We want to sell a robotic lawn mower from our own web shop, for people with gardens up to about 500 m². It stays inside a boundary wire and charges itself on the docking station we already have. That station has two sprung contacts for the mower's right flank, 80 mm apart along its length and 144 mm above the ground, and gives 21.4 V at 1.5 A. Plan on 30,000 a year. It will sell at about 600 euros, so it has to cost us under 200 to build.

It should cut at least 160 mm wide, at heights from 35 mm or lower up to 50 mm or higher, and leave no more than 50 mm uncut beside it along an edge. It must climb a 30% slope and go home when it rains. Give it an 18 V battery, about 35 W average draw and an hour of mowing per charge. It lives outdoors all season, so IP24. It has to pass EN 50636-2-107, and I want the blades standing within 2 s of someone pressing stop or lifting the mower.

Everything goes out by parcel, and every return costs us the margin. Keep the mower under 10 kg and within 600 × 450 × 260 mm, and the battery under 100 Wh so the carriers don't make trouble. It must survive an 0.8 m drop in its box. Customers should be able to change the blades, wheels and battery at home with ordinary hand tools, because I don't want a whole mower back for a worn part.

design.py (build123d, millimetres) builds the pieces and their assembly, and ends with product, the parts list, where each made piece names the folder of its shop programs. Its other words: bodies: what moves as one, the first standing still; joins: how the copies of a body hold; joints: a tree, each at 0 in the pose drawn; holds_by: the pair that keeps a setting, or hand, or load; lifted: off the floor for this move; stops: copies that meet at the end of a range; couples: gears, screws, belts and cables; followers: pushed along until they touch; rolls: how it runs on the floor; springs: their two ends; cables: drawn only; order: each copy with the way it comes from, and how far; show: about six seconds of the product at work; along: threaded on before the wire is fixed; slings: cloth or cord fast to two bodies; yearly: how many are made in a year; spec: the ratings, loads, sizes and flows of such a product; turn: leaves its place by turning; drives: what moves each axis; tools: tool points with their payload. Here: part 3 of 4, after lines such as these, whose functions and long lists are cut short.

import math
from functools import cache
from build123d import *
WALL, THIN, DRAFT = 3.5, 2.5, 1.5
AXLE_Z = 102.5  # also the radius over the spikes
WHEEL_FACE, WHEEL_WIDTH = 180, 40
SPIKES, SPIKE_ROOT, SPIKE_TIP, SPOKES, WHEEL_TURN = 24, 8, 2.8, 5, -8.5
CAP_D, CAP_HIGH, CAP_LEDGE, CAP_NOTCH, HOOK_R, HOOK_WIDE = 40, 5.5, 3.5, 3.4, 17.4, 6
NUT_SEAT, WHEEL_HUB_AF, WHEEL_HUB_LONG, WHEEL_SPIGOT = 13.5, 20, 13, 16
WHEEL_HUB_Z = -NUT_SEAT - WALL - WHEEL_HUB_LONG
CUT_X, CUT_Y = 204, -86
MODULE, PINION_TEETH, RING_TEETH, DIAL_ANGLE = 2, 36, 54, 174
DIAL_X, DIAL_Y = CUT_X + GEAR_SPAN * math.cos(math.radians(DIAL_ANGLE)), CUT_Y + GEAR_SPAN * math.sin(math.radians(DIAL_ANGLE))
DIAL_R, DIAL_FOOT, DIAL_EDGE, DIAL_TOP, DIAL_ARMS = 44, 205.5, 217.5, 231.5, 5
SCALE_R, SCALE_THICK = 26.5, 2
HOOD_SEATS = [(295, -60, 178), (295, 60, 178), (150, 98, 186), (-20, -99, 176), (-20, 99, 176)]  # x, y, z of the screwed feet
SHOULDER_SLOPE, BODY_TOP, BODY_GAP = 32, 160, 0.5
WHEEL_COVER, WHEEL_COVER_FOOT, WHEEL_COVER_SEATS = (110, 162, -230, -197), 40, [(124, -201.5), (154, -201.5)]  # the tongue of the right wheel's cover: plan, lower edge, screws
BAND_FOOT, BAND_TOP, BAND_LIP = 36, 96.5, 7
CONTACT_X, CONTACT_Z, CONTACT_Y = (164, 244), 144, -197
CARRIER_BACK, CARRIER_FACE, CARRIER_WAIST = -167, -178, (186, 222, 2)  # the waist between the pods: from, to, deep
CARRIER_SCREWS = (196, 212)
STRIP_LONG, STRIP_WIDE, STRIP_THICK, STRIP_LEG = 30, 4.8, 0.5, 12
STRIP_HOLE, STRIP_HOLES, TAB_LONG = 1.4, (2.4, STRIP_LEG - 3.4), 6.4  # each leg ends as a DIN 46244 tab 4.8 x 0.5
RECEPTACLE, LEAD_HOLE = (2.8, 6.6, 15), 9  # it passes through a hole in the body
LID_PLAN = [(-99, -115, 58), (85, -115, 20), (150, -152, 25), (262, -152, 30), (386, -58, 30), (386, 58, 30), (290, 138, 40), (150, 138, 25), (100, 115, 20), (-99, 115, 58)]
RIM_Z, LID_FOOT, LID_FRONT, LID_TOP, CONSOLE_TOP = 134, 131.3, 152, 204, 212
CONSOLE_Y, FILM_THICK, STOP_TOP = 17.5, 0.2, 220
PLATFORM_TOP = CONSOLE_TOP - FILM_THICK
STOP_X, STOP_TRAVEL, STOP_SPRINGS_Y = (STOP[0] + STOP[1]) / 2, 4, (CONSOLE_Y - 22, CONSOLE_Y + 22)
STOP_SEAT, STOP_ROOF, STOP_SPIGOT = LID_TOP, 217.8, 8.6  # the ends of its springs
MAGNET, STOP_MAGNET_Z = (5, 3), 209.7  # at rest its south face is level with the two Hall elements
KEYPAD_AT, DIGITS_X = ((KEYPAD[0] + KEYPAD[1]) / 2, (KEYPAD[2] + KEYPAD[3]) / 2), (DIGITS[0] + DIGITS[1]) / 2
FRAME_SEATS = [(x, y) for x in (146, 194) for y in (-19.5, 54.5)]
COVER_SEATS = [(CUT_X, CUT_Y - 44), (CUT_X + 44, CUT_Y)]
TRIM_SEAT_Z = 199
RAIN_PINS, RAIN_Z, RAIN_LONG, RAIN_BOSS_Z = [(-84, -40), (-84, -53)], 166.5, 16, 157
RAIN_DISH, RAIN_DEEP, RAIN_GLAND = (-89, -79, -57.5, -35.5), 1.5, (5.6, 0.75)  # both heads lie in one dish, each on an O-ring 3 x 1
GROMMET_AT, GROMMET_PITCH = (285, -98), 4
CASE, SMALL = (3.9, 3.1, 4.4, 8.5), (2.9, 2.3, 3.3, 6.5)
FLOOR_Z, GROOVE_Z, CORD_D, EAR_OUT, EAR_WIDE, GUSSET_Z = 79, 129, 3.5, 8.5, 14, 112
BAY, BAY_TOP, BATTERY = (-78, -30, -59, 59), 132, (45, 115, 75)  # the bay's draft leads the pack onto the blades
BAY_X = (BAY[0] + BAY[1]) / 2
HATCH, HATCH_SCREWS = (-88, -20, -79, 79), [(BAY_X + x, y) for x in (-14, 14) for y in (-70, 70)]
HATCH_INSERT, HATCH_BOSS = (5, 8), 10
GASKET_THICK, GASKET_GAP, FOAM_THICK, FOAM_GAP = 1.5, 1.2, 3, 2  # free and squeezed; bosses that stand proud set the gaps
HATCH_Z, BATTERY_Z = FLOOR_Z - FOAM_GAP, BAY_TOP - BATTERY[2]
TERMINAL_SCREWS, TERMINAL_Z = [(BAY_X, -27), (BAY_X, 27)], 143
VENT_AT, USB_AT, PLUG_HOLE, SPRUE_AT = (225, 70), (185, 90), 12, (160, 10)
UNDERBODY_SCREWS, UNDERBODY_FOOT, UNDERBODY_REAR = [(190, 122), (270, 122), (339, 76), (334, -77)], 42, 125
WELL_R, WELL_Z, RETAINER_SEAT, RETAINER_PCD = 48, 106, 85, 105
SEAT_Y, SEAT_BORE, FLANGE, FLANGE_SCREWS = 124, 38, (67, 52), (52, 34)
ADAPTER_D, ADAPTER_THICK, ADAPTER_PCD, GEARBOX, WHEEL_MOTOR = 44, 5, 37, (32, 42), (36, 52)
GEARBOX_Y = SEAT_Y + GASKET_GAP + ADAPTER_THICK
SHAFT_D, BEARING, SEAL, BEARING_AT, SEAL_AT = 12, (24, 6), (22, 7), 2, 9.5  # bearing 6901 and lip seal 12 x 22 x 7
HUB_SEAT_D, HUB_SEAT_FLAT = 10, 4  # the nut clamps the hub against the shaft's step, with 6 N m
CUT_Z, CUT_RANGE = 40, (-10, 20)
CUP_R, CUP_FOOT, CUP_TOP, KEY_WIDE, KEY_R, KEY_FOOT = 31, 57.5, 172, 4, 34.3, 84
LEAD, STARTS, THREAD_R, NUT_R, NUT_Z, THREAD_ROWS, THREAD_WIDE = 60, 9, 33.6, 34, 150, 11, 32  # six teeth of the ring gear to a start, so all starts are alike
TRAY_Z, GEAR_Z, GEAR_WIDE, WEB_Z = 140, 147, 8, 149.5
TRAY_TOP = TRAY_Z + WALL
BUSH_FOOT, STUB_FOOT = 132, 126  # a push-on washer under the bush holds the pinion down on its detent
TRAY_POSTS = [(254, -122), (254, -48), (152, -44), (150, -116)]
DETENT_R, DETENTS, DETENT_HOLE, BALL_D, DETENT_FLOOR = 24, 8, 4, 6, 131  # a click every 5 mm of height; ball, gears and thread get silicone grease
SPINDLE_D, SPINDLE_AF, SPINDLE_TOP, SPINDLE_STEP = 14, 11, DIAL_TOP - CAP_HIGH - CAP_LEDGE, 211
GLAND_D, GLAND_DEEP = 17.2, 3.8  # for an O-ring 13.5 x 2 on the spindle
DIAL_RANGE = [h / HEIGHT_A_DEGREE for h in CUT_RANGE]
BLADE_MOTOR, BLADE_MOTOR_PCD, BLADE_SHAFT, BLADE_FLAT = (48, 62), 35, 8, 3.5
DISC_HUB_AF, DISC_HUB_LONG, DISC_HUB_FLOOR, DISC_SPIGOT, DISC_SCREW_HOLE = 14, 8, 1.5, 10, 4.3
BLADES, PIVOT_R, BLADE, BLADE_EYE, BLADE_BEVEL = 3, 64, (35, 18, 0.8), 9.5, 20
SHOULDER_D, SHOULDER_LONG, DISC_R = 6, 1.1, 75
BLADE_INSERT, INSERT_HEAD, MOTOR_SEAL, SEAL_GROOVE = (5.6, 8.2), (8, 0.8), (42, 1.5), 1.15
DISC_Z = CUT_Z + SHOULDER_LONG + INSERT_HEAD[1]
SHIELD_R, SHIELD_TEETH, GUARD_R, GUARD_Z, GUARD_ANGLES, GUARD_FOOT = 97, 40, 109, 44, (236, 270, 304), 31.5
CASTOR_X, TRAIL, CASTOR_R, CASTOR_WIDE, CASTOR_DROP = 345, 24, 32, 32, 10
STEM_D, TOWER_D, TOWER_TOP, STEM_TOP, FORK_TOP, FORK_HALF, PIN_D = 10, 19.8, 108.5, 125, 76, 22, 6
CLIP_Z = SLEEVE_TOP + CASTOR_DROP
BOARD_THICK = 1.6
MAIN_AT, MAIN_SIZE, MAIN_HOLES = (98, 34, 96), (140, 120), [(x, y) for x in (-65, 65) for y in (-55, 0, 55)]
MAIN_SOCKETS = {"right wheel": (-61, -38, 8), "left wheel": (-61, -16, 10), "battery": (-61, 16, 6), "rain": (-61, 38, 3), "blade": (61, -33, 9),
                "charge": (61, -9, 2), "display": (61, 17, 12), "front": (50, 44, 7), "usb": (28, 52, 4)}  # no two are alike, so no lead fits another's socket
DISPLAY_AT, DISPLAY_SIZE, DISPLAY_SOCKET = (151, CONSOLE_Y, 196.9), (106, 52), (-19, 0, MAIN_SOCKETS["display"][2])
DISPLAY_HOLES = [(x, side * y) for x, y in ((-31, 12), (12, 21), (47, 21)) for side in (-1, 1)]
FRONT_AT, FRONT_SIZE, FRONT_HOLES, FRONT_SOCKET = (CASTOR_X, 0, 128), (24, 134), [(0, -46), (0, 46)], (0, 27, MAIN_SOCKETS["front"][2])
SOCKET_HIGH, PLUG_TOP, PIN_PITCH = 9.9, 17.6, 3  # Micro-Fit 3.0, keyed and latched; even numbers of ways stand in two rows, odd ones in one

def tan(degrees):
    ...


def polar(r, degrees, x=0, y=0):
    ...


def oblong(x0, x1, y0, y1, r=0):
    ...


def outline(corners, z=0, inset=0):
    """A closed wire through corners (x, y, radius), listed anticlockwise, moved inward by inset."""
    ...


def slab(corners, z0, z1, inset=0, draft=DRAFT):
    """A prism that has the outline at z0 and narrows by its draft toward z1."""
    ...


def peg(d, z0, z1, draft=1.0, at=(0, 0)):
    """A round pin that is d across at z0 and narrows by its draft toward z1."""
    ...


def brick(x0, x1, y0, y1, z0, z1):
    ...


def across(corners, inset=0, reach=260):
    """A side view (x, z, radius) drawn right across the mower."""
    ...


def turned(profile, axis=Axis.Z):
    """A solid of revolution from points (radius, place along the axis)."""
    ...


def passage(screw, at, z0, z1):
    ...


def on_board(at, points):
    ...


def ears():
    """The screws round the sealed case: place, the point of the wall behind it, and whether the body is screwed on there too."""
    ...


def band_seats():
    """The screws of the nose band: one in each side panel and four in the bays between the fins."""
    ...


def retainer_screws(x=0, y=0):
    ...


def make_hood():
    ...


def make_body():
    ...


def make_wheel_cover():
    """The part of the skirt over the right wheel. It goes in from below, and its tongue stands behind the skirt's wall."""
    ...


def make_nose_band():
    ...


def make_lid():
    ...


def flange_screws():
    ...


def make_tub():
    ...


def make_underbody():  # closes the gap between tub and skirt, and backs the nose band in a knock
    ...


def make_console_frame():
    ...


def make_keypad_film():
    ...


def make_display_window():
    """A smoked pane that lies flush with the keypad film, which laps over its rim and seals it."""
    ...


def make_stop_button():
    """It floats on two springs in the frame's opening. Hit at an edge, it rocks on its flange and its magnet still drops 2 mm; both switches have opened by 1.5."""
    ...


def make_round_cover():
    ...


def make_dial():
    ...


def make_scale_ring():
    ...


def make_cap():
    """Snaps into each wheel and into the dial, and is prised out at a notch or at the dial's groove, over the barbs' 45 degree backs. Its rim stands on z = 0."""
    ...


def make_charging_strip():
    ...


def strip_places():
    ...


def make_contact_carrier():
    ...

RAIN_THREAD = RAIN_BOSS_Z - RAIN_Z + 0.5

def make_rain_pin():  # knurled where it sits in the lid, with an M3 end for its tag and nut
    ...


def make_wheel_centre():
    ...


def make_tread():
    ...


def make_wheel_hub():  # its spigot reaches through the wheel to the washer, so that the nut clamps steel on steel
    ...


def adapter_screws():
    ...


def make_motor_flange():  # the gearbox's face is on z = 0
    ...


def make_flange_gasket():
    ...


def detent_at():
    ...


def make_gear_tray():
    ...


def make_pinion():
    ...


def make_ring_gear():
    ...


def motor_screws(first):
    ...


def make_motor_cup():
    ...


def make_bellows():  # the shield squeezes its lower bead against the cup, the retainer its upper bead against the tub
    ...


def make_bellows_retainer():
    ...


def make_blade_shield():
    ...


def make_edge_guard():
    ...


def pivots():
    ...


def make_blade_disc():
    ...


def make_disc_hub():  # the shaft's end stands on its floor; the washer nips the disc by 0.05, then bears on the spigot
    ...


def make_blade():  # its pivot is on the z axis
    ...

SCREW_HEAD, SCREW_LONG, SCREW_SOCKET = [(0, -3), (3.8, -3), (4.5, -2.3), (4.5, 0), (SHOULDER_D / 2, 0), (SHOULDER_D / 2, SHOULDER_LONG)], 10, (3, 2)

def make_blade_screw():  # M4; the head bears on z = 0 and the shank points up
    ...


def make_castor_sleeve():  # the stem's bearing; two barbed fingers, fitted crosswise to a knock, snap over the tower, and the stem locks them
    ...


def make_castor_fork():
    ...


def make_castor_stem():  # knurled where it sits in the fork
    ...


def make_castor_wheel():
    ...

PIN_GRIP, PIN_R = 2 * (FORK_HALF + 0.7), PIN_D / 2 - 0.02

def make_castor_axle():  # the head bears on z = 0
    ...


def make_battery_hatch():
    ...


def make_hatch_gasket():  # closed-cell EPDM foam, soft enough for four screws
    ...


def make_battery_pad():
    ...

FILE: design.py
def bare_board(size, holes):
    with BuildPart() as board:
        with BuildSketch():
            RectangleRounded(*size, 3)
            with Locations(*holes):
                Circle(1.6, mode=Mode.SUBTRACT)
        extrude(amount=BOARD_THICK)
    return board.part


def make_main_board():
    return bare_board(MAIN_SIZE, MAIN_HOLES)


def make_display_board():
    return bare_board(DISPLAY_SIZE, DISPLAY_HOLES)


def make_front_board():
    return bare_board(FRONT_SIZE, FRONT_HOLES)


def coil(outer, wire, long):
    with BuildPart() as spring:
        with BuildSketch():
            Circle(outer / 2)
            Circle(outer / 2 - wire, mode=Mode.SUBTRACT)
        extrude(amount=long)
    return spring.part


BALL_Z = WEB_Z - math.sqrt(BALL_D ** 2 - DETENT_HOLE ** 2) / 2
STOP_SPRING, DETENT_SPRING = (10.5, 0.7, STOP_ROOF - STOP_SEAT), (5.6, 0.9, BALL_Z - math.sqrt((BALL_D / 2) ** 2 - 1.9 ** 2) - DETENT_FLOOR)  # outside, wire, fitted length


def make_stop_spring():
    return coil(*STOP_SPRING)


def make_detent_spring():
    return coil(*DETENT_SPRING)



def pan_screw(d, long, head, high, point):
    with BuildPart() as screw:
        add(turned([(0, -long), (0.1 * d if point > 1 else 0.39 * d, -long), (d / 2, point - long), (d / 2, 0), (head / 2, 0), (head / 2, 0.55 * high), (0.32 * head, high), (0, high)]))
        with Locations((0, 0, high)):
            Box(0.5 * head, 0.12 * head, high, mode=Mode.SUBTRACT)
            Box(0.12 * head, 0.5 * head, high, mode=Mode.SUBTRACT)
    return screw.part


def make_case_screw():
    return pan_screw(CASE[0], 13, 7.4, 3.2, 3.1)


def make_small_screw():
    return pan_screw(SMALL[0], 9.5, 5.5, 2.4, 2.3)


def make_hood_screw():
    """Like the trim and gearbox screws, it carries an O-ring in the underside of its head, since it passes through the sealed case."""
    return make_case_screw()


def make_trim_screw():
    return make_small_screw()


def make_gearbox_screw():
    return pan_screw(3, 8, 5.6, 2.4, 0.36)


def make_motor_screw():
    return pan_screw(4, 10, 8, 3.1, 0.48)


def make_hatch_screw():
    return make_motor_screw()


def make_cutter_screw():
    return pan_screw(4, 12, 8, 3.1, 0.48)


def ring(bore, outside, thick):
    with BuildPart() as part:
        with BuildSketch():
            Circle(outside / 2)
            Circle(bore / 2, mode=Mode.SUBTRACT)
        extrude(amount=thick)
    return part.part


def lock_nut(d, af, hex_high, high):
    with BuildPart() as nut:
        with BuildSketch():
            RegularPolygon(af / 2, 6, major_radius=False)
        extrude(amount=hex_high)
        add(peg(0.94 * af, hex_high, high, 18))
        Cylinder(d / 2, 3 * high, mode=Mode.SUBTRACT)
    return nut.part


def e_clip(groove, outside, thick):
    with BuildPart() as clip:
        with BuildSketch():
            Circle(outside / 2)
            Circle(groove / 2, mode=Mode.SUBTRACT)
            Polygon((0, -0.38 * groove), (outside, -0.75 * groove), (outside, 0.75 * groove), (0, 0.38 * groove), align=None, mode=Mode.SUBTRACT)
        extrude(amount=thick)
    return clip.part


def make_wheel_nut():
    return lock_nut(8, 13, 6.8, 9.2)


def make_rain_nut():
    return lock_nut(3, 5.5, 2.4, 4)


RING_TERMINAL_HOLE = 3.2  # hole in the ring
RING_TERMINAL_B = 5.7  # ring's outer diameter
RING_TERMINAL_T = 0.75  # ring thickness
RING_TERMINAL_F = 5  # from the stud's axis to the sleeve
RING_TERMINAL_H = 10  # sleeve length
RING_TERMINAL_BARREL = 3.3  # barrel's outer diameter; its bore is BARREL - 2 T
RING_TERMINAL_BARRELL = 4.8  # barrel length
RING_TERMINAL_SLEEVE = 4.3  # sleeve diameter before crimping


def make_ring_terminal_terminal():
    with BuildPart() as terminal:
        with BuildSketch():
            Circle(RING_TERMINAL_B / 2)
            with Locations((RING_TERMINAL_F / 2 - 0.1, 0)):
                Rectangle(RING_TERMINAL_F - 0.2, 0.85 * RING_TERMINAL_BARREL)  # the neck, which runs into the barrel
            Circle(RING_TERMINAL_HOLE / 2, mode=Mode.SUBTRACT)
        extrude(amount=RING_TERMINAL_T)
        with BuildSketch(Plane.YZ.offset(RING_TERMINAL_F - 0.8)):
            with Locations((0, RING_TERMINAL_BARREL / 2)):
                Circle(RING_TERMINAL_BARREL / 2)
                Circle(RING_TERMINAL_BARREL / 2 - RING_TERMINAL_T, mode=Mode.SUBTRACT)
        extrude(amount=RING_TERMINAL_BARRELL)
    return terminal.part


def make_ring_terminal_sleeve():
    with BuildPart() as sleeve:
        with BuildSketch(Plane.YZ.offset(RING_TERMINAL_F)):
            with Locations((0, RING_TERMINAL_BARREL / 2)):
                Circle(RING_TERMINAL_SLEEVE / 2)
                Circle(RING_TERMINAL_BARREL / 2 + 0.03, mode=Mode.SUBTRACT)
        extrude(amount=RING_TERMINAL_H)
        fillet(sleeve.edges().filter_by(GeomType.CIRCLE).group_by(Axis.X)[-1].sort_by(SortBy.RADIUS)[-1], 0.2)
    return sleeve.part


def make_receptacle():
    """The tab's tip is on z = 0, and the lead leaves along -z."""
    thick, wide, long = RECEPTACLE
    with BuildPart() as receptacle:
        add(slab(oblong(-thick / 2, thick / 2, -wide / 2, wide / 2, 0.8), TAB_LONG - long, TAB_LONG, draft=0))
        add(brick(0.02 - STRIP_THICK / 2, STRIP_THICK / 2 - 0.02, -STRIP_WIDE / 2 - 0.05, STRIP_WIDE / 2 + 0.05, 0, TAB_LONG), mode=Mode.SUBTRACT)
    return receptacle.part


def make_pinion_clip():
    """Its rim's upper face is on z = 0, and its teeth point down."""
    with BuildPart() as clip:
        add(turned([(14.1, 0), (10.5, 0), (6.9, -2.2), (6.9, -2.6), (10.5, -0.4), (14.1, -0.4)]))
        with PolarLocations(7.5, 6):
            Box(5, 1.2, 6, mode=Mode.SUBTRACT)
    return clip.part


def make_blade_insert():
    """Its head's back is on z = 0; the blade swings under the head."""
    (d, long), (head, thick) = BLADE_INSERT, INSERT_HEAD
    with BuildPart() as insert:
        add(turned([(2.1, -thick), (head / 2, -thick), (head / 2, 0), (d / 2, 0), (d / 2, long), (2, long), (2, 0.5), (2.1, 0.5)]))
    return insert.part


def make_hatch_insert():
    with BuildPart() as insert:
        add(peg(HATCH_INSERT[0], 0, -HATCH_INSERT[1], 0))
        Hole(2)
    return insert.part


def make_wheel_washer():
    return ring(8.4, 24, 2)


def make_disc_washer():
    return ring(4.3, 12, 1)


def make_stem_clip():
    return e_clip(8, 16, 1)


def make_axle_clip():
    return e_clip(5, 11, 0.7)


def make_bearing_outer_ring():
    return ring(15.9, *BEARING)


def make_bearing_inner_ring():
    return ring(SHAFT_D, 15.8, BEARING[1])


def make_shaft_seal():
    r, out, w = SHAFT_D / 2, SEAL[0] / 2, SEAL[1]
    with BuildPart() as seal:
        add(turned([(out - 0.35, 0), (out, 0.7), (out, w - 0.7), (out - 0.35, w), (out - 1.3, w), (out - 1.4, 2), (r + 2.1, 2), (r + 2.5, w - 1), (r + 1.6, w - 0.4), (r, 5), (r + 1.4, 2), (r + 1.4, 1.3), (r, 0.7), (r, 0.3), (r + 1.5, 0)]))
    return seal.part


def make_wheel_gearbox():
    """Its mounting face is on z = 0."""
    with BuildPart() as gearbox:
        add([peg(ADAPTER_D, 0, -ADAPTER_THICK, 0), peg(GEARBOX[0], -ADAPTER_THICK, -ADAPTER_THICK - GEARBOX[1], 0), peg(BEARING[0] - 0.1, 0, BEARING_AT, 0)])
        add([peg(SHAFT_D + 0.1, 0, -14, 0), peg(20, 0, BEARING_AT, 0), *[peg(3, 0, -ADAPTER_THICK, 0, at) for at in adapter_screws()]], mode=Mode.SUBTRACT)
    return gearbox.part


def make_wheel_motor():
    front = -ADAPTER_THICK - GEARBOX[1]
    with BuildPart() as motor:
        add(peg(WHEEL_MOTOR[0], front, front - WHEEL_MOTOR[1], 0))
        chamfer(motor.edges().filter_by(GeomType.CIRCLE), 1)
    return motor.part


WASHER_AT = WHEEL_FACE - NUT_SEAT - GEARBOX_Y


def make_wheel_shaft():
    """The hub's seat ends 1 mm short of the washer."""
    r, seat, step, end = SHAFT_D / 2, HUB_SEAT_D / 2, WASHER_AT - WALL - WHEEL_HUB_LONG, WASHER_AT + 13
    with BuildPart() as shaft:
        add(turned([(0, -14), (r, -14), (r, step), (seat, step), (seat, WASHER_AT - 1.8), (seat - 0.4, WASHER_AT - 1), (4, WASHER_AT - 1), (4, end - 0.8), (3.2, end), (0, end)]))
        add(brick(HUB_SEAT_FLAT, r + 1, -r, r, step, WASHER_AT - 1), mode=Mode.SUBTRACT)
    return shaft.part


MOTOR_FACE, SHAFT_END = CUP_FOOT + WALL, DISC_Z + WALL + DISC_HUB_FLOOR
MOTOR_TOP = MOTOR_FACE + BLADE_MOTOR[1]


def make_blade_motor():
    """With two 608 bearings, a lip seal in its nose and Hall sensors."""
    with BuildPart() as motor:
        add(peg(BLADE_MOTOR[0], MOTOR_FACE, MOTOR_TOP, 0))
        chamfer(motor.edges().filter_by(GeomType.CIRCLE), 1)
        add(peg(22, MOTOR_FACE, MOTOR_FACE - 2.5, 0))
        add([peg(BLADE_SHAFT + 0.1, MOTOR_FACE - 3, MOTOR_TOP - 6, 0), peg(24.5, MOTOR_FACE + 12, MOTOR_TOP - 16, 0),
             *[peg(4, MOTOR_FACE, MOTOR_FACE + 8, 0, at) for at in motor_screws(0) + motor_screws(60)]], mode=Mode.SUBTRACT)
    return motor.part

def make_blade_rotor():
    with BuildPart() as rotor:
        add([peg(BLADE_SHAFT, SHAFT_END, MOTOR_TOP - 6.1, 0), peg(24, MOTOR_FACE + 12.1, MOTOR_TOP - 16.1, 0)])
        add([brick(BLADE_FLAT, 5, -5, 5, SHAFT_END, DISC_Z + WALL + DISC_HUB_LONG + 2), peg(4, SHAFT_END, SHAFT_END + 11, 0)], mode=Mode.SUBTRACT)
    return rotor.part


def make_tower_cap():
    """Its top is on z = 0."""
    with BuildPart() as cap:
        add(turned([(0, 0), (9.5, 0), (10.5, -1), (10.5, -25), (9, -25), (9, -1), (0, -1)]))
    return cap.part


def make_magnet():
    """Both are glued in with the south pole down: the castor's then shows its north pole to the back of the lift switch above it, which closes it."""
    with BuildPart() as magnet:
        Cylinder(MAGNET[0] / 2, MAGNET[1], align=(Align.CENTER, Align.CENTER, Align.MIN))
        chamfer(magnet.edges().filter_by(GeomType.CIRCLE), 0.2)
    return magnet.part


def make_detent_ball():
    with BuildPart() as ball:
        Sphere(BALL_D / 2)
    return ball.part


def make_seal_cord():
    """Sponge, squeezed by a third: 0.25 N on each mm, so no ear carries more than 45 N."""
    path = outline(LID_PLAN, (GROOVE_Z + LID_FOOT) / 2, WALL / 2)
    with BuildPart() as cord:
        with BuildSketch(Plane(path @ 0, z_dir=path % 0)):
            Circle(CORD_D / 2)
        sweep(path=path)
    return cord.part


def o_ring(bore, cord):
    with BuildPart() as part:
        Torus((bore + cord) / 2, cord / 2)
    return part.part


def make_spindle_seal():
    return o_ring(13.5, 2)


def make_motor_seal():
    return o_ring(*MOTOR_SEAL)


def make_rain_seal():
    return o_ring(3, 1)


def make_grommet():
    with BuildPart() as grommet:
        add(turned([(0, 2), (7.4, 2), (8, 1.2), (8, 0), (6.65, 0), (6.65, -WALL), (7.2, -WALL), (7.2, -WALL - 0.6), (5.6, -WALL - 2.5), (0, -WALL - 2.5)]))
        with GridLocations(GROMMET_PITCH, 0, 2, 1):
            Hole(0.85)
    return grommet.part


def panel_plug(high):
    """Snaps into a hole in a wall whose outer face is on z = 0."""
    r = PLUG_HOLE / 2
    return turned([(0, -2.5), (r + 2, -2.5), (r + 2.5, -2), (r + 2.5, 0), (r - 0.05, 0), (r - 0.05, WALL), (r + 0.4, WALL), (r - 0.5, WALL + 3), (r - 0.5, high), (0, high)])


def make_vent():
    with BuildPart() as vent:
        add(panel_plug(WALL + 3.5))
        add(peg(PLUG_HOLE - 3, -1, 10, 0), mode=Mode.SUBTRACT)
    return vent.part


USB_HIGH = 18


def make_usb_socket():
    with BuildPart() as socket:
        add(panel_plug(USB_HIGH))
        add(slab(oblong(-4.2, 4.2, -1.3, 1.3, 1.2), -3, 5, draft=0), mode=Mode.SUBTRACT)  # USB-C mouth, 8.4 x 2.6
    return socket.part


def make_usb_cap():
    with BuildPart() as cap:
        add([peg(PLUG_HOLE + 5, -2.5, -4.5, 10), slab(oblong(-4.25, 4.25, -1.35, 1.35, 1.25), -3, 2, draft=0)])
    return cap.part


TERMINALS_Y, TERMINAL_BLADE, SLOT_ROOM = (-11, 4, 11), (8, 1, 10), 0.8  # plus, thermistor, minus; the odd spacing keeps a reversed pack out


def battery_blades(grown):
    wide, thick, long = TERMINAL_BLADE
    return [brick(BAY_X - wide / 2 - grown, BAY_X + wide / 2 + grown, y - thick / 2 - grown, y + thick / 2 + grown, BAY_TOP - long - grown, BAY_TOP + 5) for y in TERMINALS_Y]


def battery_contacts():
    """In each slot of the pack two bowed springs float, and grip the blade between them."""
    wide, thick, long = TERMINAL_BLADE
    bows = [Plane((BAY_X - wide / 2 + 1, y + side * (thick / 2 + 1.98), BAY_TOP - long / 2), z_dir=(1, 0, 0)) for y in TERMINALS_Y for side in (-1, 1)]
    return [Solid.make_cylinder(2, wide - 2, bow) for bow in bows]


def make_battery():
    with BuildPart() as pack:
        with Locations((BAY_X, 0, BATTERY_Z + BATTERY[2] / 2)):
            Box(*BATTERY)
        fillet(pack.edges().filter_by(Axis.Z), 6)
        chamfer(pack.faces().filter_by(Axis.Z).edges(), 1.5)
        add(battery_blades(SLOT_ROOM), mode=Mode.SUBTRACT)
        add(battery_contacts())
    return pack.part


def make_battery_terminal():
    with BuildPart() as terminal:
        add([brick(BAY_X - 9, BAY_X + 9, -20, 20, BAY_TOP + WALL, TERMINAL_Z + 1), slab(oblong(BAY_X - 9, BAY_X + 9, -32, 32, 4), TERMINAL_Z, TERMINAL_Z + WALL, draft=0), *battery_blades(0)])
        add([passage(SMALL, at, TERMINAL_Z - 1, TERMINAL_Z + 4) for at in TERMINAL_SCREWS], mode=Mode.SUBTRACT)
    return terminal.part


def pin_rows(ways):
    """The length of a connector's rows of pins, and half their breadth."""
    count = 2 - ways % 2
    return ways / count * PIN_PITCH, count * PIN_PITCH / 2


def socket(ways):
    """A board socket with its rows along y and its catch toward +x."""
    long, x = pin_rows(ways)
    half = long / 2 + 1.8
    with BuildPart() as part:
        add([brick(-x - 0.7, x + 0.7, -half, half, 0, SOCKET_HIGH), Pos(x, 0) * across([(0.6, 7, 0), (1.5, 7, 0), (1.5, 7.6, 0), (0.6, 9.5, 0)], reach=1.2)])
        add(brick(0.1 - x, x - 0.1, -long / 2, long / 2, 2.5, SOCKET_HIGH), mode=Mode.SUBTRACT)
    return part.part


def plug(ways):
    long, x = pin_rows(ways)
    half = long / 2 + 0.4
    latch = [(0.9, 6.3, 0), (1.6, 5, 0), (2.4, 5, 0), (2.4, 16, 0), (0.9, 16, 0), (0.9, 14.5, 0), (1.6, 14.5, 0), (1.6, 6.95, 0), (0.9, 6.95, 0)]
    with BuildPart() as part:
        add([brick(0.2 - x, x - 0.2, 0.5 - half, half - 0.5, 2.7, SOCKET_HIGH), brick(-x - 1.1, x + 1.1, -half, half, SOCKET_HIGH, PLUG_TOP), Pos(x, 0) * across(latch, reach=1.6)])
    return part.part


def make_socket_2():
    return socket(2)


def make_socket_3():
    return socket(3)


def make_socket_4():
    return socket(4)


def make_socket_6():
    return socket(6)


def make_socket_7():
    return socket(7)


def make_socket_8():
    return socket(8)


def make_socket_9():
    return socket(9)


def make_socket_10():
    return socket(10)


def make_socket_12():
    return socket(12)


def make_plug_2():
    return plug(2)


def make_plug_3():
    return plug(3)


def make_plug_4():
    return plug(4)


def make_plug_6():
    return plug(6)


def make_plug_7():
    return plug(7)


def make_plug_8():
    return plug(8)


def make_plug_9():
    return plug(9)


def make_plug_10():
    return plug(10)


def make_plug_12():
    return plug(12)


# ---------------------------------------------------------------- Places

HERE, CUTTER, DIAL, CASTOR = Location(), Location((CUT_X, CUT_Y, 0)), Location((DIAL_X, DIAL_Y, 0)), Location((CASTOR_X, 0, 0))
SIDES = (-1, 1)  # right, then left


def down(at, z):
    """A screw that is driven downward, its head bearing at height z."""
    return Location((*at, z))


def up(at, z):
    return Location((*at, z), (180, 0, 0))


def on_axle(side, out, turn=0):
    """On the rear axle, so far out from the centre line, with z pointing outward."""
    return Location((0, side * out, AXLE_Z)) * Rot(0, 0, 90 + 90 * side) * Rot(90, 0, turn)


def on_wheel(side, z):
    return on_axle(side, WHEEL_FACE + z, WHEEL_TURN)


def connectors(ways):
    """Where the sockets and plugs of so many ways stand: on the main board, then under the display and front boards."""
    places = [Location((MAIN_AT[0] + x, MAIN_AT[1] + y, MAIN_AT[2] + BOARD_THICK), (0, 0, 180 * (x < 0))) for x, y, n in MAIN_SOCKETS.values() if n == ways]
    return places + [up((at[0] + x, at[1] + y), at[2]) for at, (x, y, n) in ((DISPLAY_AT, DISPLAY_SOCKET), (FRONT_AT, FRONT_SOCKET)) if n == ways]


PIVOTS = [CUTTER * Rot(0, 0, 360 * k / BLADES) * Pos(PIVOT_R, 0, 0) for k in range(BLADES)]
CASE_SCREWS = {"rim": [up(at, RIM_Z - WALL) for at, _, _ in ears()],
               "body": [down(at, BODY_TOP) for at, _, tall in ears() if tall],
               "band": [up(at, BAND_TOP - WALL) for at in band_seats()],
               "right drive": [on_axle(-1, SEAT_Y + GASKET_GAP + WALL) * Pos(*at) for at in flange_screws()],
               "left drive": [on_axle(1, SEAT_Y + GASKET_GAP + WALL) * Pos(*at) for at in flange_screws()],
               "tray": [down(at, TRAY_TOP) for at in TRAY_POSTS],
               "underbody": [up(at, FLOOR_Z - WALL) for at in UNDERBODY_SCREWS],
               "guard": [CUTTER * up(polar(GUARD_R, a), GUARD_Z) for a in GUARD_ANGLES],
               "dial": [down((DIAL_X, DIAL_Y), DIAL_TOP - CAP_HIGH)],
               "wheel cover": [up(at, BAND_TOP - WALL) for at in WHEEL_COVER_SEATS]}
SMALL_SCREWS = {"main board": [down(at, MAIN_AT[2] + BOARD_THICK) for at in on_board(MAIN_AT, MAIN_HOLES)],
                "front board": [down(at, FRONT_AT[2] + BOARD_THICK) for at in on_board(FRONT_AT, FRONT_HOLES)],
                "display board": [up(at, DISPLAY_AT[2]) for at in on_board(DISPLAY_AT, DISPLAY_HOLES)],
                "terminal": [down(at, TERMINAL_Z + WALL) for at in TERMINAL_SCREWS],
                "retainer": [up(at, RETAINER_SEAT - WALL) for at in retainer_screws(CUT_X, CUT_Y)],
                "carrier": [Location((x, CARRIER_BACK + WALL, CONTACT_Z - 2), (-90, 0, 0)) for x in CARRIER_SCREWS]}


def copies(make, places):
    piece = make()
    return [place * piece for place in places]


if __name__ == "__main__":
    assembly = Compound(children=[
        HERE * make_tub(),  # Tub-1
        HERE * make_lid(),  # Lid-1
        HERE * make_body(),  # Body-1
        HERE * make_hood(),  # Hood-1
        HERE * make_nose_band(),  # Nose band-1
        HERE * make_wheel_cover(),  # Wheel cover-1
        HERE * make_underbody(),  # Underbody-1
        HERE * make_seal_cord(),  # Seal cord-1
        HERE * make_console_frame(),  # Console frame-1
        HERE * make_round_cover(),  # Round cover-1
        HERE * make_display_window(),  # Display window-1
        down(KEYPAD_AT, PLATFORM_TOP) * make_keypad_film(),  # Keypad film-1
        HERE * make_stop_button(),  # Stop button-1
        *copies(make_stop_spring, [down((STOP_X, y), STOP_SEAT) for y in STOP_SPRINGS_Y]),  # Stop spring
        *copies(make_magnet, [down((STOP_X, CONSOLE_Y), STOP_MAGNET_Z), down((CASTOR_X, 0), STEM_TOP - 2)]),  # Magnet
        HERE * make_contact_carrier(),  # Contact carrier-1
        *copies(make_charging_strip, strip_places()),  # Charging strip
        *copies(make_receptacle, [place * Pos((STRIP_LONG - STRIP_THICK) / 2, 0, -STRIP_LEG) for place in strip_places()]),  # Receptacle
        *copies(make_rain_pin, [down(at, RAIN_Z) for at in RAIN_PINS]),  # Rain pin
        *copies(make_rain_seal, [down(at, RAIN_Z - RAIN_GLAND[1] / 2) for at in RAIN_PINS]),  # Rain seal
        *copies(make_ring_terminal_terminal, [up(at, RAIN_BOSS_Z) for at in RAIN_PINS]),  # Rain tag
        *copies(make_ring_terminal_sleeve, [up(at, RAIN_BOSS_Z) for at in RAIN_PINS]),  # Rain tag sleeve
        *copies(make_rain_nut, [up(at, RAIN_BOSS_Z - RING_TERMINAL_T) for at in RAIN_PINS]),  # Rain nut
        down(GROMMET_AT, LID_FRONT) * make_grommet(),  # Grommet-1
        down(VENT_AT, FLOOR_Z) * make_vent(),  # Vent-1
        down(USB_AT, FLOOR_Z) * make_usb_socket(),  # USB socket-1
        down(USB_AT, FLOOR_Z) * make_usb_cap(),  # USB cap-1
        *copies(make_wheel_centre, [on_wheel(side, 0) for side in SIDES]),  # Wheel centre
        *copies(make_tread, [on_wheel(side, 0) for side in SIDES]),  # Tread
        *copies(make_wheel_hub, [on_wheel(side, WHEEL_HUB_Z) for side in SIDES]),  # Wheel hub
        *copies(make_wheel_washer, [on_wheel(side, -NUT_SEAT) for side in SIDES]),  # Wheel washer
        *copies(make_wheel_nut, [on_wheel(side, 2 - NUT_SEAT) for side in SIDES]),  # Wheel nut
        *copies(make_cap, [*[on_wheel(side, 3 - CAP_HIGH) for side in SIDES], down((DIAL_X, DIAL_Y), DIAL_TOP - CAP_HIGH)]),  # Cap
        *copies(make_motor_flange, [on_axle(side, GEARBOX_Y) for side in SIDES]),  # Motor flange
        *copies(make_flange_gasket, [on_axle(side, SEAT_Y + (GASKET_GAP - GASKET_THICK) / 2) for side in SIDES]),  # Flange gasket
        *copies(make_wheel_gearbox, [on_axle(side, GEARBOX_Y) for side in SIDES]),  # Wheel gearbox
        *copies(make_wheel_motor, [on_axle(side, GEARBOX_Y) for side in SIDES]),  # Wheel motor
        *copies(make_wheel_shaft, [on_axle(side, GEARBOX_Y, WHEEL_TURN) for side in SIDES]),  # Wheel shaft
        *copies(make_bearing_outer_ring, [on_axle(side, GEARBOX_Y + BEARING_AT) for side in SIDES]),  # Bearing outer ring
        *copies(make_bearing_inner_ring, [on_axle(side, GEARBOX_Y + BEARING_AT) for side in SIDES]),  # Bearing inner ring
        *copies(make_shaft_seal, [on_axle(side, GEARBOX_Y + SEAL_AT + SEAL[1]) * Rot(180, 0, 0) for side in SIDES]),  # Shaft seal
        *copies(make_gearbox_screw, [on_axle(side, GEARBOX_Y + WALL) * Pos(*at) for side in SIDES for at in adapter_screws()]),  # Gearbox screw
        HERE * make_gear_tray(),  # Gear tray-1
        DIAL * make_pinion(),  # Pinion-1
        down((DIAL_X, DIAL_Y), BUSH_FOOT - 0.1) * make_pinion_clip(),  # Pinion clip-1
        down((DIAL_X, DIAL_Y), SPINDLE_STEP - GLAND_DEEP + 1) * make_spindle_seal(),  # Spindle seal-1
        DIAL * make_dial(),  # Dial-1
        down((DIAL_X, DIAL_Y), DIAL_TOP - SCALE_THICK - 0.2) * make_scale_ring(),  # Scale ring-1
        down(detent_at(), DETENT_FLOOR) * make_detent_spring(),  # Detent spring-1
        down(detent_at(), BALL_Z) * make_detent_ball(),  # Detent ball-1
        CUTTER * make_ring_gear(),  # Ring gear-1
        CUTTER * make_motor_cup(),  # Motor cup-1
        down((CUT_X, CUT_Y), MOTOR_FACE - SEAL_GROOVE / 2) * make_motor_seal(),  # Motor seal-1
        CUTTER * make_blade_motor(),  # Blade motor-1
        CUTTER * make_blade_rotor(),  # Blade rotor-1
        *copies(make_motor_screw, [CUTTER * up(at, CUP_FOOT) for at in motor_screws(0)]),  # Motor screw
        CUTTER * make_bellows(),  # Bellows-1
        CUTTER * make_bellows_retainer(),  # Bellows retainer-1
        CUTTER * make_blade_shield(),  # Blade shield-1
        CUTTER * make_edge_guard(),  # Edge guard-1
        CUTTER * make_blade_disc(),  # Blade disc-1
        down((CUT_X, CUT_Y), DISC_Z + WALL) * make_disc_hub(),  # Disc hub-1
        up((CUT_X, CUT_Y), DISC_Z) * make_disc_washer(),  # Disc washer-1
        *copies(make_cutter_screw, [*[CUTTER * up(at, CUP_FOOT - THIN) for at in motor_screws(60)], up((CUT_X, CUT_Y), DISC_Z - 1)]),  # Cutter screw
        *copies(make_blade, [pivot * Pos(0, 0, CUT_Z) for pivot in PIVOTS]),  # Blade
        *copies(make_blade_screw, [pivot * Pos(0, 0, CUT_Z) for pivot in PIVOTS]),  # Blade screw
        *copies(make_blade_insert, [pivot * Pos(0, 0, DISC_Z) for pivot in PIVOTS]),  # Blade insert
        CASTOR * Rot(0, 0, 90) * make_castor_sleeve(),  # Castor sleeve-1
        down((CASTOR_X, 0), FRONT_AT[2] - 0.5) * make_tower_cap(),  # Tower cap-1
        CASTOR * make_castor_fork(),  # Castor fork-1
        CASTOR * make_castor_stem(),  # Castor stem-1
        down((CASTOR_X, 0), CLIP_Z) * make_stem_clip(),  # Stem clip-1
        Location((CASTOR_X - TRAIL, 0, CASTOR_R), (90, 0, 0)) * make_castor_wheel(),  # Castor wheel-1
        Location((CASTOR_X - TRAIL, -PIN_GRIP / 2, CASTOR_R), (90, 0, 0)) * make_castor_axle(),  # Castor axle-1
        Location((CASTOR_X - TRAIL, PIN_GRIP / 2, CASTOR_R), (-90, 0, 0)) * make_axle_clip(),  # Axle clip-1
        HERE * make_battery(),  # Battery-1
        HERE * make_battery_terminal(),  # Battery terminal-1
        HERE * make_battery_hatch(),  # Battery hatch-1
        down((BAY_X, 0), HATCH_Z + (FOAM_GAP - FOAM_THICK) / 2) * make_hatch_gasket(),  # Hatch gasket-1
        *copies(make_hatch_insert, [up(at, HATCH_Z) for at in HATCH_SCREWS]),  # Hatch insert
        *copies(make_hatch_screw, [up(at, HATCH_Z - WALL) for at in HATCH_SCREWS]),  # Hatch screw
        down((BAY_X, 0), BATTERY_Z - FOAM_GAP) * make_battery_pad(),  # Battery pad-1
        Location(MAIN_AT) * make_main_board(),  # Main board-1
        Location(DISPLAY_AT) * make_display_board(),  # Display board-1
        Location(FRONT_AT) * make_front_board(),  # Front board-1
        *copies(make_socket_2, connectors(2)),  # Socket 2
        *copies(make_socket_3, connectors(3)),  # Socket 3
        *copies(make_socket_4, connectors(4)),  # Socket 4
        *copies(make_socket_6, connectors(6)),  # Socket 6
        *copies(make_socket_7, connectors(7)),  # Socket 7
        *copies(make_socket_8, connectors(8)),  # Socket 8
        *copies(make_socket_9, connectors(9)),  # Socket 9
        *copies(make_socket_10, connectors(10)),  # Socket 10
        *copies(make_socket_12, connectors(12)),  # Socket 12
        *copies(make_plug_2, connectors(2)),  # Plug 2
        *copies(make_plug_3, connectors(3)),  # Plug 3
        *copies(make_plug_4, connectors(4)),  # Plug 4
        *copies(make_plug_6, connectors(6)),  # Plug 6
        *copies(make_plug_7, connectors(7)),  # Plug 7
        *copies(make_plug_8, connectors(8)),  # Plug 8
        *copies(make_plug_9, connectors(9)),  # Plug 9
        *copies(make_plug_10, connectors(10)),  # Plug 10
        *copies(make_plug_12, connectors(12)),  # Plug 12
        *copies(make_case_screw, [place for places in CASE_SCREWS.values() for place in places]),  # Case screw
        *copies(make_small_screw, [place for places in SMALL_SCREWS.values() for place in places]),  # Small screw
        *copies(make_hood_screw, [up((x, y), z - WALL) for x, y, z in HOOD_SEATS]),  # Hood screw
        *copies(make_trim_screw, [up(at, TRIM_SEAT_Z - WALL) for at in FRAME_SEATS + COVER_SEATS]),  # Trim screw
    ])


# ---------------------------------------------------------------- Product

WHITE, DARK, RED, BLACK, STEEL = "#f1f1f1 plastic", "#353535 plastic", "#dc2430 plastic", "black plastic", "stainless steel"
UP, DOWN, AHEAD, BACK, LEFT, RIGHT = [0, 0, 1], [0, 0, -1], [1, 0, 0], [-1, 0, 0], [0, 1, 0], [0, -1, 0]
GEARMOTOR = "brushless planetary gear motor 36 mm, 18 V 20 W, 169:1, 29 rpm, 2.5 N m, Hall sensors, shaft 12 stepped to 10 with flat, M8 end"
SPINDLE_MOTOR = "brushless motor 48 mm, 18 V 60 W, 2900 rpm, 0.2 N m, Hall sensors, sealed shaft 8, lead 3 x 0.75 + 5 x 0.14 mm2"
RING_TERMINAL = "crimp ring terminal M3, red, 0.5-1.5 mm2"


def made(name, material, finish, **more):
    return {name: {"folder": name.lower().replace(" ", "_"), "material": material, "finish": finish, **more}}


def bought(name, what, material=None, finish=None, grams=None, **more):
    return {name: {key: value for key, value in {"bought": what, "material": material, "finish": finish, "grams": grams, **more}.items() if value}}


def tapped(d, pitch, at, z0, z1, male=False):
    return {"male": male, "d": d, "pitch": pitch, "from": [*at, z0], "to": [*at, z1]}


def named(piece, *numbers):
    return [f"{piece}-{k}" for k in numbers]


def screws(use):
    piece, table = ("Case screw", CASE_SCREWS) if use in CASE_SCREWS else ("Small screw", SMALL_SCREWS)
    uses = [name for name, places in table.items() for _ in places]
    return [f"{piece}-{k + 1}" for k, name in enumerate(uses) if name == use]


def put(what, way=None, travel=20, **more):
    return {"put": [what] if isinstance(what, str) else what, **({"from": way, "travel": travel} if way else {}), **more}


def group(name, *steps):
    return {"group": name, "steps": list(steps)}


def cable(d, finish, corners, first="chassis"):
    """A lead along the corner points, each corner bent to 3.4 diameters; its first stretch belongs to the body first."""
    points = [Vector(p) for p in corners]
    ways = [(b - a).normalized() for a, b in zip(points, points[1:])]
    through = [(points[0], ways[0])]
    for corner, u, v in zip(points[1:], ways, ways[1:]):
        reach = 3.4 * d * tan(u.get_angle(v) / 2)
        through += [(corner - u * reach, u), (corner + v * reach, v)]
    through.append((points[-1], ways[-1]))
    return {"d": d, "finish": finish, "through": [[first if k == 0 else "chassis", [round(c, 2) for c in p], [round(c, 3) for c in way]] for k, (p, way) in enumerate(through)]}


def to_main(name, z, dy=0):
    """The last two corners of a lead: over its plug on the main board at height z, and the plug."""
    x, y = on_board(MAIN_AT, [MAIN_SOCKETS[name]])[0]
    return [(x, y + dy, z), (x, y + dy, MAIN_AT[2] + BOARD_THICK + PLUG_TOP)]


def wheel_body(k):
    return [f"{piece}-{k}" for piece in ("Wheel shaft", "Bearing inner ring", "Wheel hub", "Wheel centre", "Tread", "Wheel washer", "Wheel nut", "Cap")]


def drive_steps(k, side, out, inward):  # a tube anvil backs the inner ring through the seal's empty seat; the seal then goes on, greased, over a fitting sleeve
    return [group(f"{side} drive", put(f"Motor flange-{k}"), put([f"Bearing outer ring-{k}", f"Bearing inner ring-{k}"], inward),
                  put([f"Wheel gearbox-{k}", f"Wheel motor-{k}", f"Wheel shaft-{k}"], inward, 60), put(named("Gearbox screw", *range(4 * k - 3, 4 * k + 1)), out),
                  put(f"Shaft seal-{k}", out, 45), put(f"Flange gasket-{k}", inward, 100)),
            put(f"@{side} drive", out, 100), put(screws(f"{side} drive"), out)]


def wheel_steps(k, side, out, inward):  # the centre is moulded round the hub and the tread onto the centre, not pushed on
    return [group(f"{side} wheel", put(f"Wheel centre-{k}"), put(f"Wheel hub-{k}", inward, 25), put(f"Tread-{k}", out, 45)),
            put(f"@{side} wheel", out, 45), put(f"Wheel washer-{k}", out), put(f"Wheel nut-{k}", out), put(f"Cap-{k}", out)]


def on_main(kind, *leads):
    """The sockets or plugs of these leads on the main board."""
    return [f"{kind} {MAIN_SOCKETS[lead][2]}-1" for lead in leads]


TOP_LEADS = ("display", "rain", "charge")
TUB_LEADS = [lead for lead in MAIN_SOCKETS if lead not in TOP_LEADS]
MOTOR_END = SEAT_Y + GASKET_GAP - GEARBOX[1] - WHEEL_MOTOR[1]
LEG_X, LEG_END = [x + (STRIP_LONG - STRIP_THICK) / 2 for x in CONTACT_X], CONTACT_Y - 1 + STRIP_LEG + RECEPTACLE[2] - TAB_LONG
TAG_LONG, TAG_Z = RING_TERMINAL_F + RING_TERMINAL_H, RAIN_BOSS_Z - RING_TERMINAL_BARREL / 2
WAYS_X = [GROMMET_AT[0] + side * GROMMET_PITCH / 2 for side in SIDES]
DISPLAY_PLUG, FRONT_PLUG = on_board(DISPLAY_AT, [DISPLAY_SOCKET])[0], on_board(FRONT_AT, [FRONT_SOCKET])[0]

product = {
    "name": "Robotic lawn mower",
    "yearly": 30000,
    "pieces": {
        **made("Tub", "PP-GF30", BLACK), **made("Lid", "PC-ABS", DARK), **made("Body", "ASA", DARK), **made("Hood", "ASA", WHITE), **made("Nose band", "ASA", RED),
        **made("Wheel cover", "ASA", DARK), **made("Underbody", "PP-GF30", BLACK), **made("Console frame", "ASA", DARK), **made("Round cover", "ASA", DARK), **made("Stop button", "ASA", RED),
        **made("Keypad film", "PET", "#2a2a2a plastic"), **made("Display window", "PC", "clear dark grey"),
        **made("Stop spring", "stainless steel 304", STEEL), **made("Contact carrier", "PC-ABS V0", RED), **made("Charging strip", "brass C260", "nickel"),
        **made("Rain pin", "stainless steel 304", STEEL, threads=[tapped(3, 0.5, (0, 0), RAIN_THREAD, -RAIN_LONG, True)]),
        **made("Wheel centre", "PP-GF30", DARK), **made("Tread", "TPU", RED), **made("Wheel hub", "sintered stainless steel", STEEL), **made("Cap", "ASA", DARK),
        **made("Motor flange", "PA6-GF30", BLACK), **made("Flange gasket", "rubber EPDM", "black rubber"),
        **made("Gear tray", "PA6-GF30", BLACK), **made("Pinion", "PA6", BLACK), **made("Dial", "ASA", DARK), **made("Scale ring", "ASA", RED), **made("Detent spring", "stainless steel 304", STEEL),
        **made("Ring gear", "acetal (POM)", "white plastic"), **made("Motor cup", "PA6-GF30", BLACK), **made("Bellows", "rubber EPDM", "black rubber"), **made("Bellows retainer", "PA6-GF30", BLACK),
        **made("Blade shield", "PP-GF30", BLACK), **made("Edge guard", "PP-GF30", BLACK), **made("Blade disc", "PA6-GF30", BLACK), **made("Disc hub", "sintered stainless steel", STEEL),
        **made("Blade", "stainless steel 420", STEEL), **made("Blade screw", "bolt steel 23MnB4", "zinc steel", threads=[tapped(4, 0.7, (0, 0), SHOULDER_LONG + 1.2, SCREW_LONG, True)]),
        **made("Castor sleeve", "acetal (POM)", BLACK), **made("Castor fork", "PA6-GF30", BLACK), **made("Castor stem", "stainless steel 304", STEEL), **made("Castor wheel", "PP", BLACK), **made("Castor axle", "stainless steel 304", STEEL),
        **made("Battery hatch", "PC-ABS", BLACK), **made("Hatch gasket", "foam", "black foam"), **made("Battery pad", "foam", "black foam"),
        **made("Main board", "FR4", "green"), **made("Display board", "FR4", "green"), **made("Front board", "FR4", "green"),
        **bought("Wheel gearbox", GEARMOTOR, "steel", "blackened steel", 290, threads=[tapped(3, 0.5, at, 0, -ADAPTER_THICK) for at in adapter_screws()]),
        **bought("Wheel motor", GEARMOTOR, "steel", "zinc steel", 250),
        **bought("Wheel shaft", GEARMOTOR, "hardened steel", "steel", 48, threads=[tapped(8, 1.25, (0, 0), WASHER_AT, WASHER_AT + 13, True)]),
        **bought("Blade motor", SPINDLE_MOTOR, "steel and aluminium", "zinc steel", 430, threads=[tapped(4, 0.7, at, MOTOR_FACE, MOTOR_FACE + 8) for at in motor_screws(0) + motor_screws(60)]),
        **bought("Blade rotor", SPINDLE_MOTOR, "hardened steel", "steel", 125, threads=[tapped(4, 0.7, (0, 0), SHAFT_END, SHAFT_END + 11)]),
        **bought("Battery", "lithium-ion battery pack 18 V 2.5 Ah, five 18650 cells with protection board and thermistor", "PC-ABS", DARK, 420),
        **bought("Battery terminal", "battery terminal block, three blades, 20 A", "PA6 and brass", BLACK, 22),
        **bought("Bearing outer ring", "BEARING 6901"), **bought("Bearing inner ring", "BEARING 6901"),
        **bought("Shaft seal", "rotary shaft seal 12 x 22 x 7, type AS, nbr", "rubber", "black rubber", 4.1),
        **bought("Tower cap", "push-on rubber end cap, bore 18, 25 long", "rubber EPDM", "black rubber", 3),
        **bought("Seal cord", "closed-cell silicone foam seal cord 3.5 mm, joined to a ring", "silicone foam", "grey foam", 6),
        **bought("Grommet", "push-in rubber sealing plug for a 12 mm hole, with two ways for leads of 2 mm, supplied on the charging lead", "rubber EPDM", "black rubber", 1.4),
        **bought("Vent", "snap-in membrane vent for a 12 mm hole, with O-ring, IP67", "PA6", BLACK, 1),
        **bought("USB socket", "snap-in USB-C panel socket with O-ring and lead, IP67, 5 V", "PA6", BLACK, 4), **bought("USB cap", "rubber dust cap for USB-C", "silicone", "black rubber", 0.6),
        **bought("Magnet", "MAGNET 5x3"), **bought("Spindle seal", "ORING 13.5x2"), **bought("Motor seal", "ORING 42x1.5"), **bought("Detent ball", "BALL 6"),
        **bought("Rain seal", "ORING 3x1"), **bought("Rain nut", "ISO10511 M3", finish=STEEL),
        **bought("Rain tag", RING_TERMINAL, "copper, tinned", "tin", 0.42), **bought("Rain tag sleeve", RING_TERMINAL, "pvc", "red plastic", 0.08),
        **bought("Receptacle", "insulated push-on crimp receptacle for a tab 4.8 x 0.5", "brass and PA6", "white plastic", 0.6),
        **bought("Pinion clip", "push-on retaining washer for a 14 mm shaft, 28 across", "spring steel", "zinc steel", 1.4),
        **bought("Case screw", "TAPPING 3.9x13", finish=STEEL), **bought("Small screw", "TAPPING 2.9x9.5", finish=STEEL),
        **bought("Hood screw", "sealing screw for plastics, O-ring under the pan head, 3.9 x 13", STEEL, STEEL, 2, threads=[tapped(3.9, -1.75, (0, 0), 0, -13, True)]),
        **bought("Trim screw", "sealing screw for plastics, O-ring under the pan head, 2.9 x 9.5", STEEL, STEEL, 0.8, threads=[tapped(2.9, -1.3, (0, 0), 0, -9.5, True)]),
        **bought("Gearbox screw", "sealing screw with thread-lock patch, O-ring under the pan head, M3 x 8", STEEL, STEEL, 0.8, threads=[tapped(3, 0.5, (0, 0), 0, -8, True)]),
        **bought("Motor screw", "locking screw with thread-lock patch, pan head, M4 x 10", STEEL, STEEL, 2, threads=[tapped(4, 0.7, (0, 0), 0, -10, True)]),
        **bought("Cutter screw", "locking screw with thread-lock patch, pan head, M4 x 12", STEEL, STEEL, 2.2, threads=[tapped(4, 0.7, (0, 0), 0, -12, True)]),

        **bought("Blade insert", "headed, knurled heat-set insert M4 x 8.2 with a self-locking thread, for a 5.6 mm hole", STEEL, STEEL, 1, threads=[tapped(4, 0.7, (0, 0), 0.5, BLADE_INSERT[1])]),
        **bought("Hatch screw", "ISO7045 M4x10", finish=STEEL), **bought("Hatch insert", "INSERT M4x8"), **bought("Wheel nut", "ISO7040 M8", finish=STEEL),
        **bought("Wheel washer", "large or penny washer ISO7093 M8, 24 x 2, stainless", STEEL, STEEL, 6.3), **bought("Disc washer", "large or penny washer ISO7093 M4, 12 x 1, stainless", STEEL, STEEL, 0.8),
        **bought("Stem clip", "DIN6799 8", finish=STEEL), **bought("Axle clip", "DIN6799 5", finish=STEEL),
        **{name: entry for _, _, ways in MAIN_SOCKETS.values() for kind, what in (("Socket", "board socket"), ("Plug", "crimp plug"))
           for name, entry in bought(f"{kind} {ways}", f"keyed {what} with latch, {ways} ways, 3 mm pitch, 8 A", "PA6 V0 and brass", BLACK, 0.4 + 0.15 * ways).items()},
    },
    # The bellows is fast to tub and carriage and folds between them; it is listed with the carriage
    "bodies": {
        "chassis": ["Tub-1"],
        "right wheel": wheel_body(1),
        "left wheel": wheel_body(2),
        "dial": ["Pinion-1", "Pinion clip-1", "Dial-1", "Scale ring-1", "Cap-3", *screws("dial")],
        "detent": ["Detent ball-1"],
        "ring": ["Ring gear-1"],
        "carriage": ["Motor cup-1", "Blade motor-1", "Blade shield-1", "Edge guard-1", "Bellows-1", "Motor seal-1", *named("Motor screw", 1, 2, 3), *named("Cutter screw", 1, 2, 3), *screws("guard")],
        "disc": ["Blade rotor-1", "Disc hub-1", "Blade disc-1", "Disc washer-1", "Cutter screw-4", *named("Blade screw", 1, 2, 3), *named("Blade insert", 1, 2, 3)],
        **{f"blade {k}": [f"Blade-{k}"] for k in (1, 2, 3)},
        "castor": ["Castor stem-1", "Castor fork-1", "Stem clip-1", "Magnet-2", "Castor axle-1", "Axle clip-1"],
        "castor wheel": ["Castor wheel-1"],
        "stop button": ["Stop button-1", "Magnet-1"],
    },
    "joins": [
        # The gearmotor's shaft is a light push fit in the bearing's inner ring, and the shaft seal holds by its oversize rubber rim
        *[join for k in (1, 2) for join in ([f"Tread-{k}", f"Wheel centre-{k}", "overmould"], [f"Cap-{k}", f"Wheel centre-{k}", "snap"], [f"Bearing outer ring-{k}", f"Motor flange-{k}", "press"],
                                            [f"Bearing inner ring-{k}", f"Wheel shaft-{k}", "press"], [f"Shaft seal-{k}", f"Motor flange-{k}", "press"],
                                            ["Contact carrier-1", f"Charging strip-{k}", "overmould"], [f"Rain pin-{k}", "Lid-1", "press"],
                                            [f"Wheel centre-{k}", f"Wheel hub-{k}", "overmould"], [f"Receptacle-{k}", f"Charging strip-{k}", "press"])],
        ["Pinion clip-1", "Pinion-1", "press"], ["Cap-3", "Dial-1", "snap"], ["Scale ring-1", "Dial-1", "glue"], ["Keypad film-1", "Lid-1", "glue"], ["Keypad film-1", "Display window-1", "glue"], ["Keypad film-1", "Console frame-1", "glue"],
        ["Magnet-1", "Stop button-1", "glue"], ["Magnet-2", "Castor stem-1", "glue"], ["Castor stem-1", "Castor fork-1", "press"], ["Battery pad-1", "Battery hatch-1", "glue"],
        ["Vent-1", "Tub-1", "snap"], ["USB socket-1", "Tub-1", "snap"], ["USB cap-1", "USB socket-1", "press"],
        ["Castor sleeve-1", "Tub-1", "snap"], ["Tower cap-1", "Tub-1", "press"], ["Hatch gasket-1", "Battery hatch-1", "glue"],
        *[[insert, host, "press"] for inserts, host in ((named("Blade insert", 1, 2, 3), "Blade disc-1"), (named("Hatch insert", 1, 2, 3, 4), "Tub-1")) for insert in inserts],  # melted in on their knurls
        *[[name, "Main board-1", "solder"] for name in on_main("Socket", *MAIN_SOCKETS)], ["Socket 12-2", "Display board-1", "solder"], ["Socket 7-2", "Front board-1", "solder"],
        *[[*on_main("Plug", lead), *on_main("Socket", lead), "snap"] for lead in MAIN_SOCKETS], ["Plug 12-2", "Socket 12-2", "snap"], ["Plug 7-2", "Socket 7-2", "snap"],
    ],
    "joints": [
        {"name": "right wheel", "type": "hinge", "on": "chassis", "moves": "right wheel", "at": [0, -GEARBOX_Y, AXLE_Z], "axis": LEFT},
        {"name": "left wheel", "type": "hinge", "on": "chassis", "moves": "left wheel", "at": [0, GEARBOX_Y, AXLE_Z], "axis": LEFT},
        {"name": "dial", "type": "hinge", "on": "chassis", "moves": "dial", "at": [DIAL_X, DIAL_Y, GEAR_Z], "axis": UP, "range": DIAL_RANGE, "holds_by": ["Detent ball-1", "Pinion-1"]},
        {"name": "detent", "type": "slide", "on": "chassis", "moves": "detent", "at": [*detent_at(), BALL_Z], "axis": UP, "range": [-1.5, 0]},
        {"name": "ring", "type": "hinge", "on": "chassis", "moves": "ring", "at": [CUT_X, CUT_Y, GEAR_Z], "axis": UP},
        {"name": "height", "type": "slide", "on": "chassis", "moves": "carriage", "at": [CUT_X, CUT_Y, TRAY_Z], "axis": UP, "range": list(CUT_RANGE)},
        {"name": "disc", "type": "hinge", "on": "carriage", "moves": "disc", "at": [CUT_X, CUT_Y, MOTOR_FACE], "axis": UP},
        *[{"name": f"blade {k + 1}", "type": "hinge", "on": "disc", "moves": f"blade {k + 1}", "at": [CUT_X + x, CUT_Y + y, CUT_Z], "axis": UP} for k, (x, y) in enumerate(pivots())],
        # The castor swivels without end; its range here is one turn
        {"name": "castor", "type": "turn-slide", "on": "chassis", "moves": "castor", "at": [CASTOR_X, 0, FLOOR_Z], "axis": UP, "range": {"slide": [-CASTOR_DROP, 0], "turn": [-180, 180]}, "lifted": True, "holds_by": "load"},
        {"name": "castor wheel", "type": "hinge", "on": "castor", "moves": "castor wheel", "at": [CASTOR_X - TRAIL, 0, CASTOR_R], "axis": LEFT},
        # The stop button can also rock by 5 degrees
        {"name": "stop", "type": "slide", "on": "chassis", "moves": "stop button", "at": [STOP_X, CONSOLE_Y, STOP_TOP], "axis": DOWN, "range": [0, STOP_TRAVEL]},
    ],
    "stops": [
        *[{"joint": "dial", "at": end, "between": ["Pinion-1", "Gear tray-1"]} for end in DIAL_RANGE],
        {"joint": "castor.slide", "at": 0, "between": ["Castor stem-1", "Castor sleeve-1"]}, {"joint": "castor.slide", "at": -CASTOR_DROP, "between": ["Stem clip-1", "Castor sleeve-1"]},
        {"joint": "stop", "at": 0, "between": ["Stop button-1", "Console frame-1"]}, {"joint": "stop", "at": STOP_TRAVEL, "between": ["Stop button-1", "Lid-1"]},
    ],
    "couples": [
        {"follows": "ring", "drive": "dial", "ratio": -PINION_TEETH / RING_TEETH, "between": ["Ring gear-1", "Pinion-1"]},
        {"follows": "height", "drive": "ring", "ratio": -LEAD / 360, "starts": STARTS, "between": ["Motor cup-1", "Ring gear-1"]},
    ],
    "followers": [{"joint": "detent", "between": ["Detent ball-1", "Pinion-1"], "toward": 1}],
    "springs": [
        *[{"copy": f"Stop spring-{k + 1}", "from": ["chassis", [STOP_X, y, STOP_SEAT]], "to": ["stop button", [STOP_X, y, STOP_ROOF]]} for k, y in enumerate(STOP_SPRINGS_Y)],
        {"copy": "Detent spring-1", "from": ["chassis", [*detent_at(), DETENT_FLOOR]], "to": ["detent", [*detent_at(), DETENT_FLOOR + DETENT_SPRING[2]]]},
    ],
    "slings": [["Bellows-1", "chassis", "carriage"]],
    "rolls": {"along": AHEAD, "wheels": [["right wheel", "Tread-1"], ["left wheel", "Tread-2"], ["castor wheel", "Castor wheel-1"]]},
    "drives": [
        *[{"joint": f"{side} wheel", "by": [f"Wheel gearbox-{k}", f"Wheel shaft-{k}"], "rated": 2.5, "peak": 4.5, "speed": 174} for k, side in ((1, "right"), (2, "left"))],
        {"joint": "disc", "by": ["Blade motor-1", "Blade rotor-1"], "rated": 0.2, "peak": 0.4, "speed": 17400},
    ],
    "tools": [{"on": "Blade disc-1", "at": [CUT_X, CUT_Y, CUT_Z], "payload_kg": 0}],
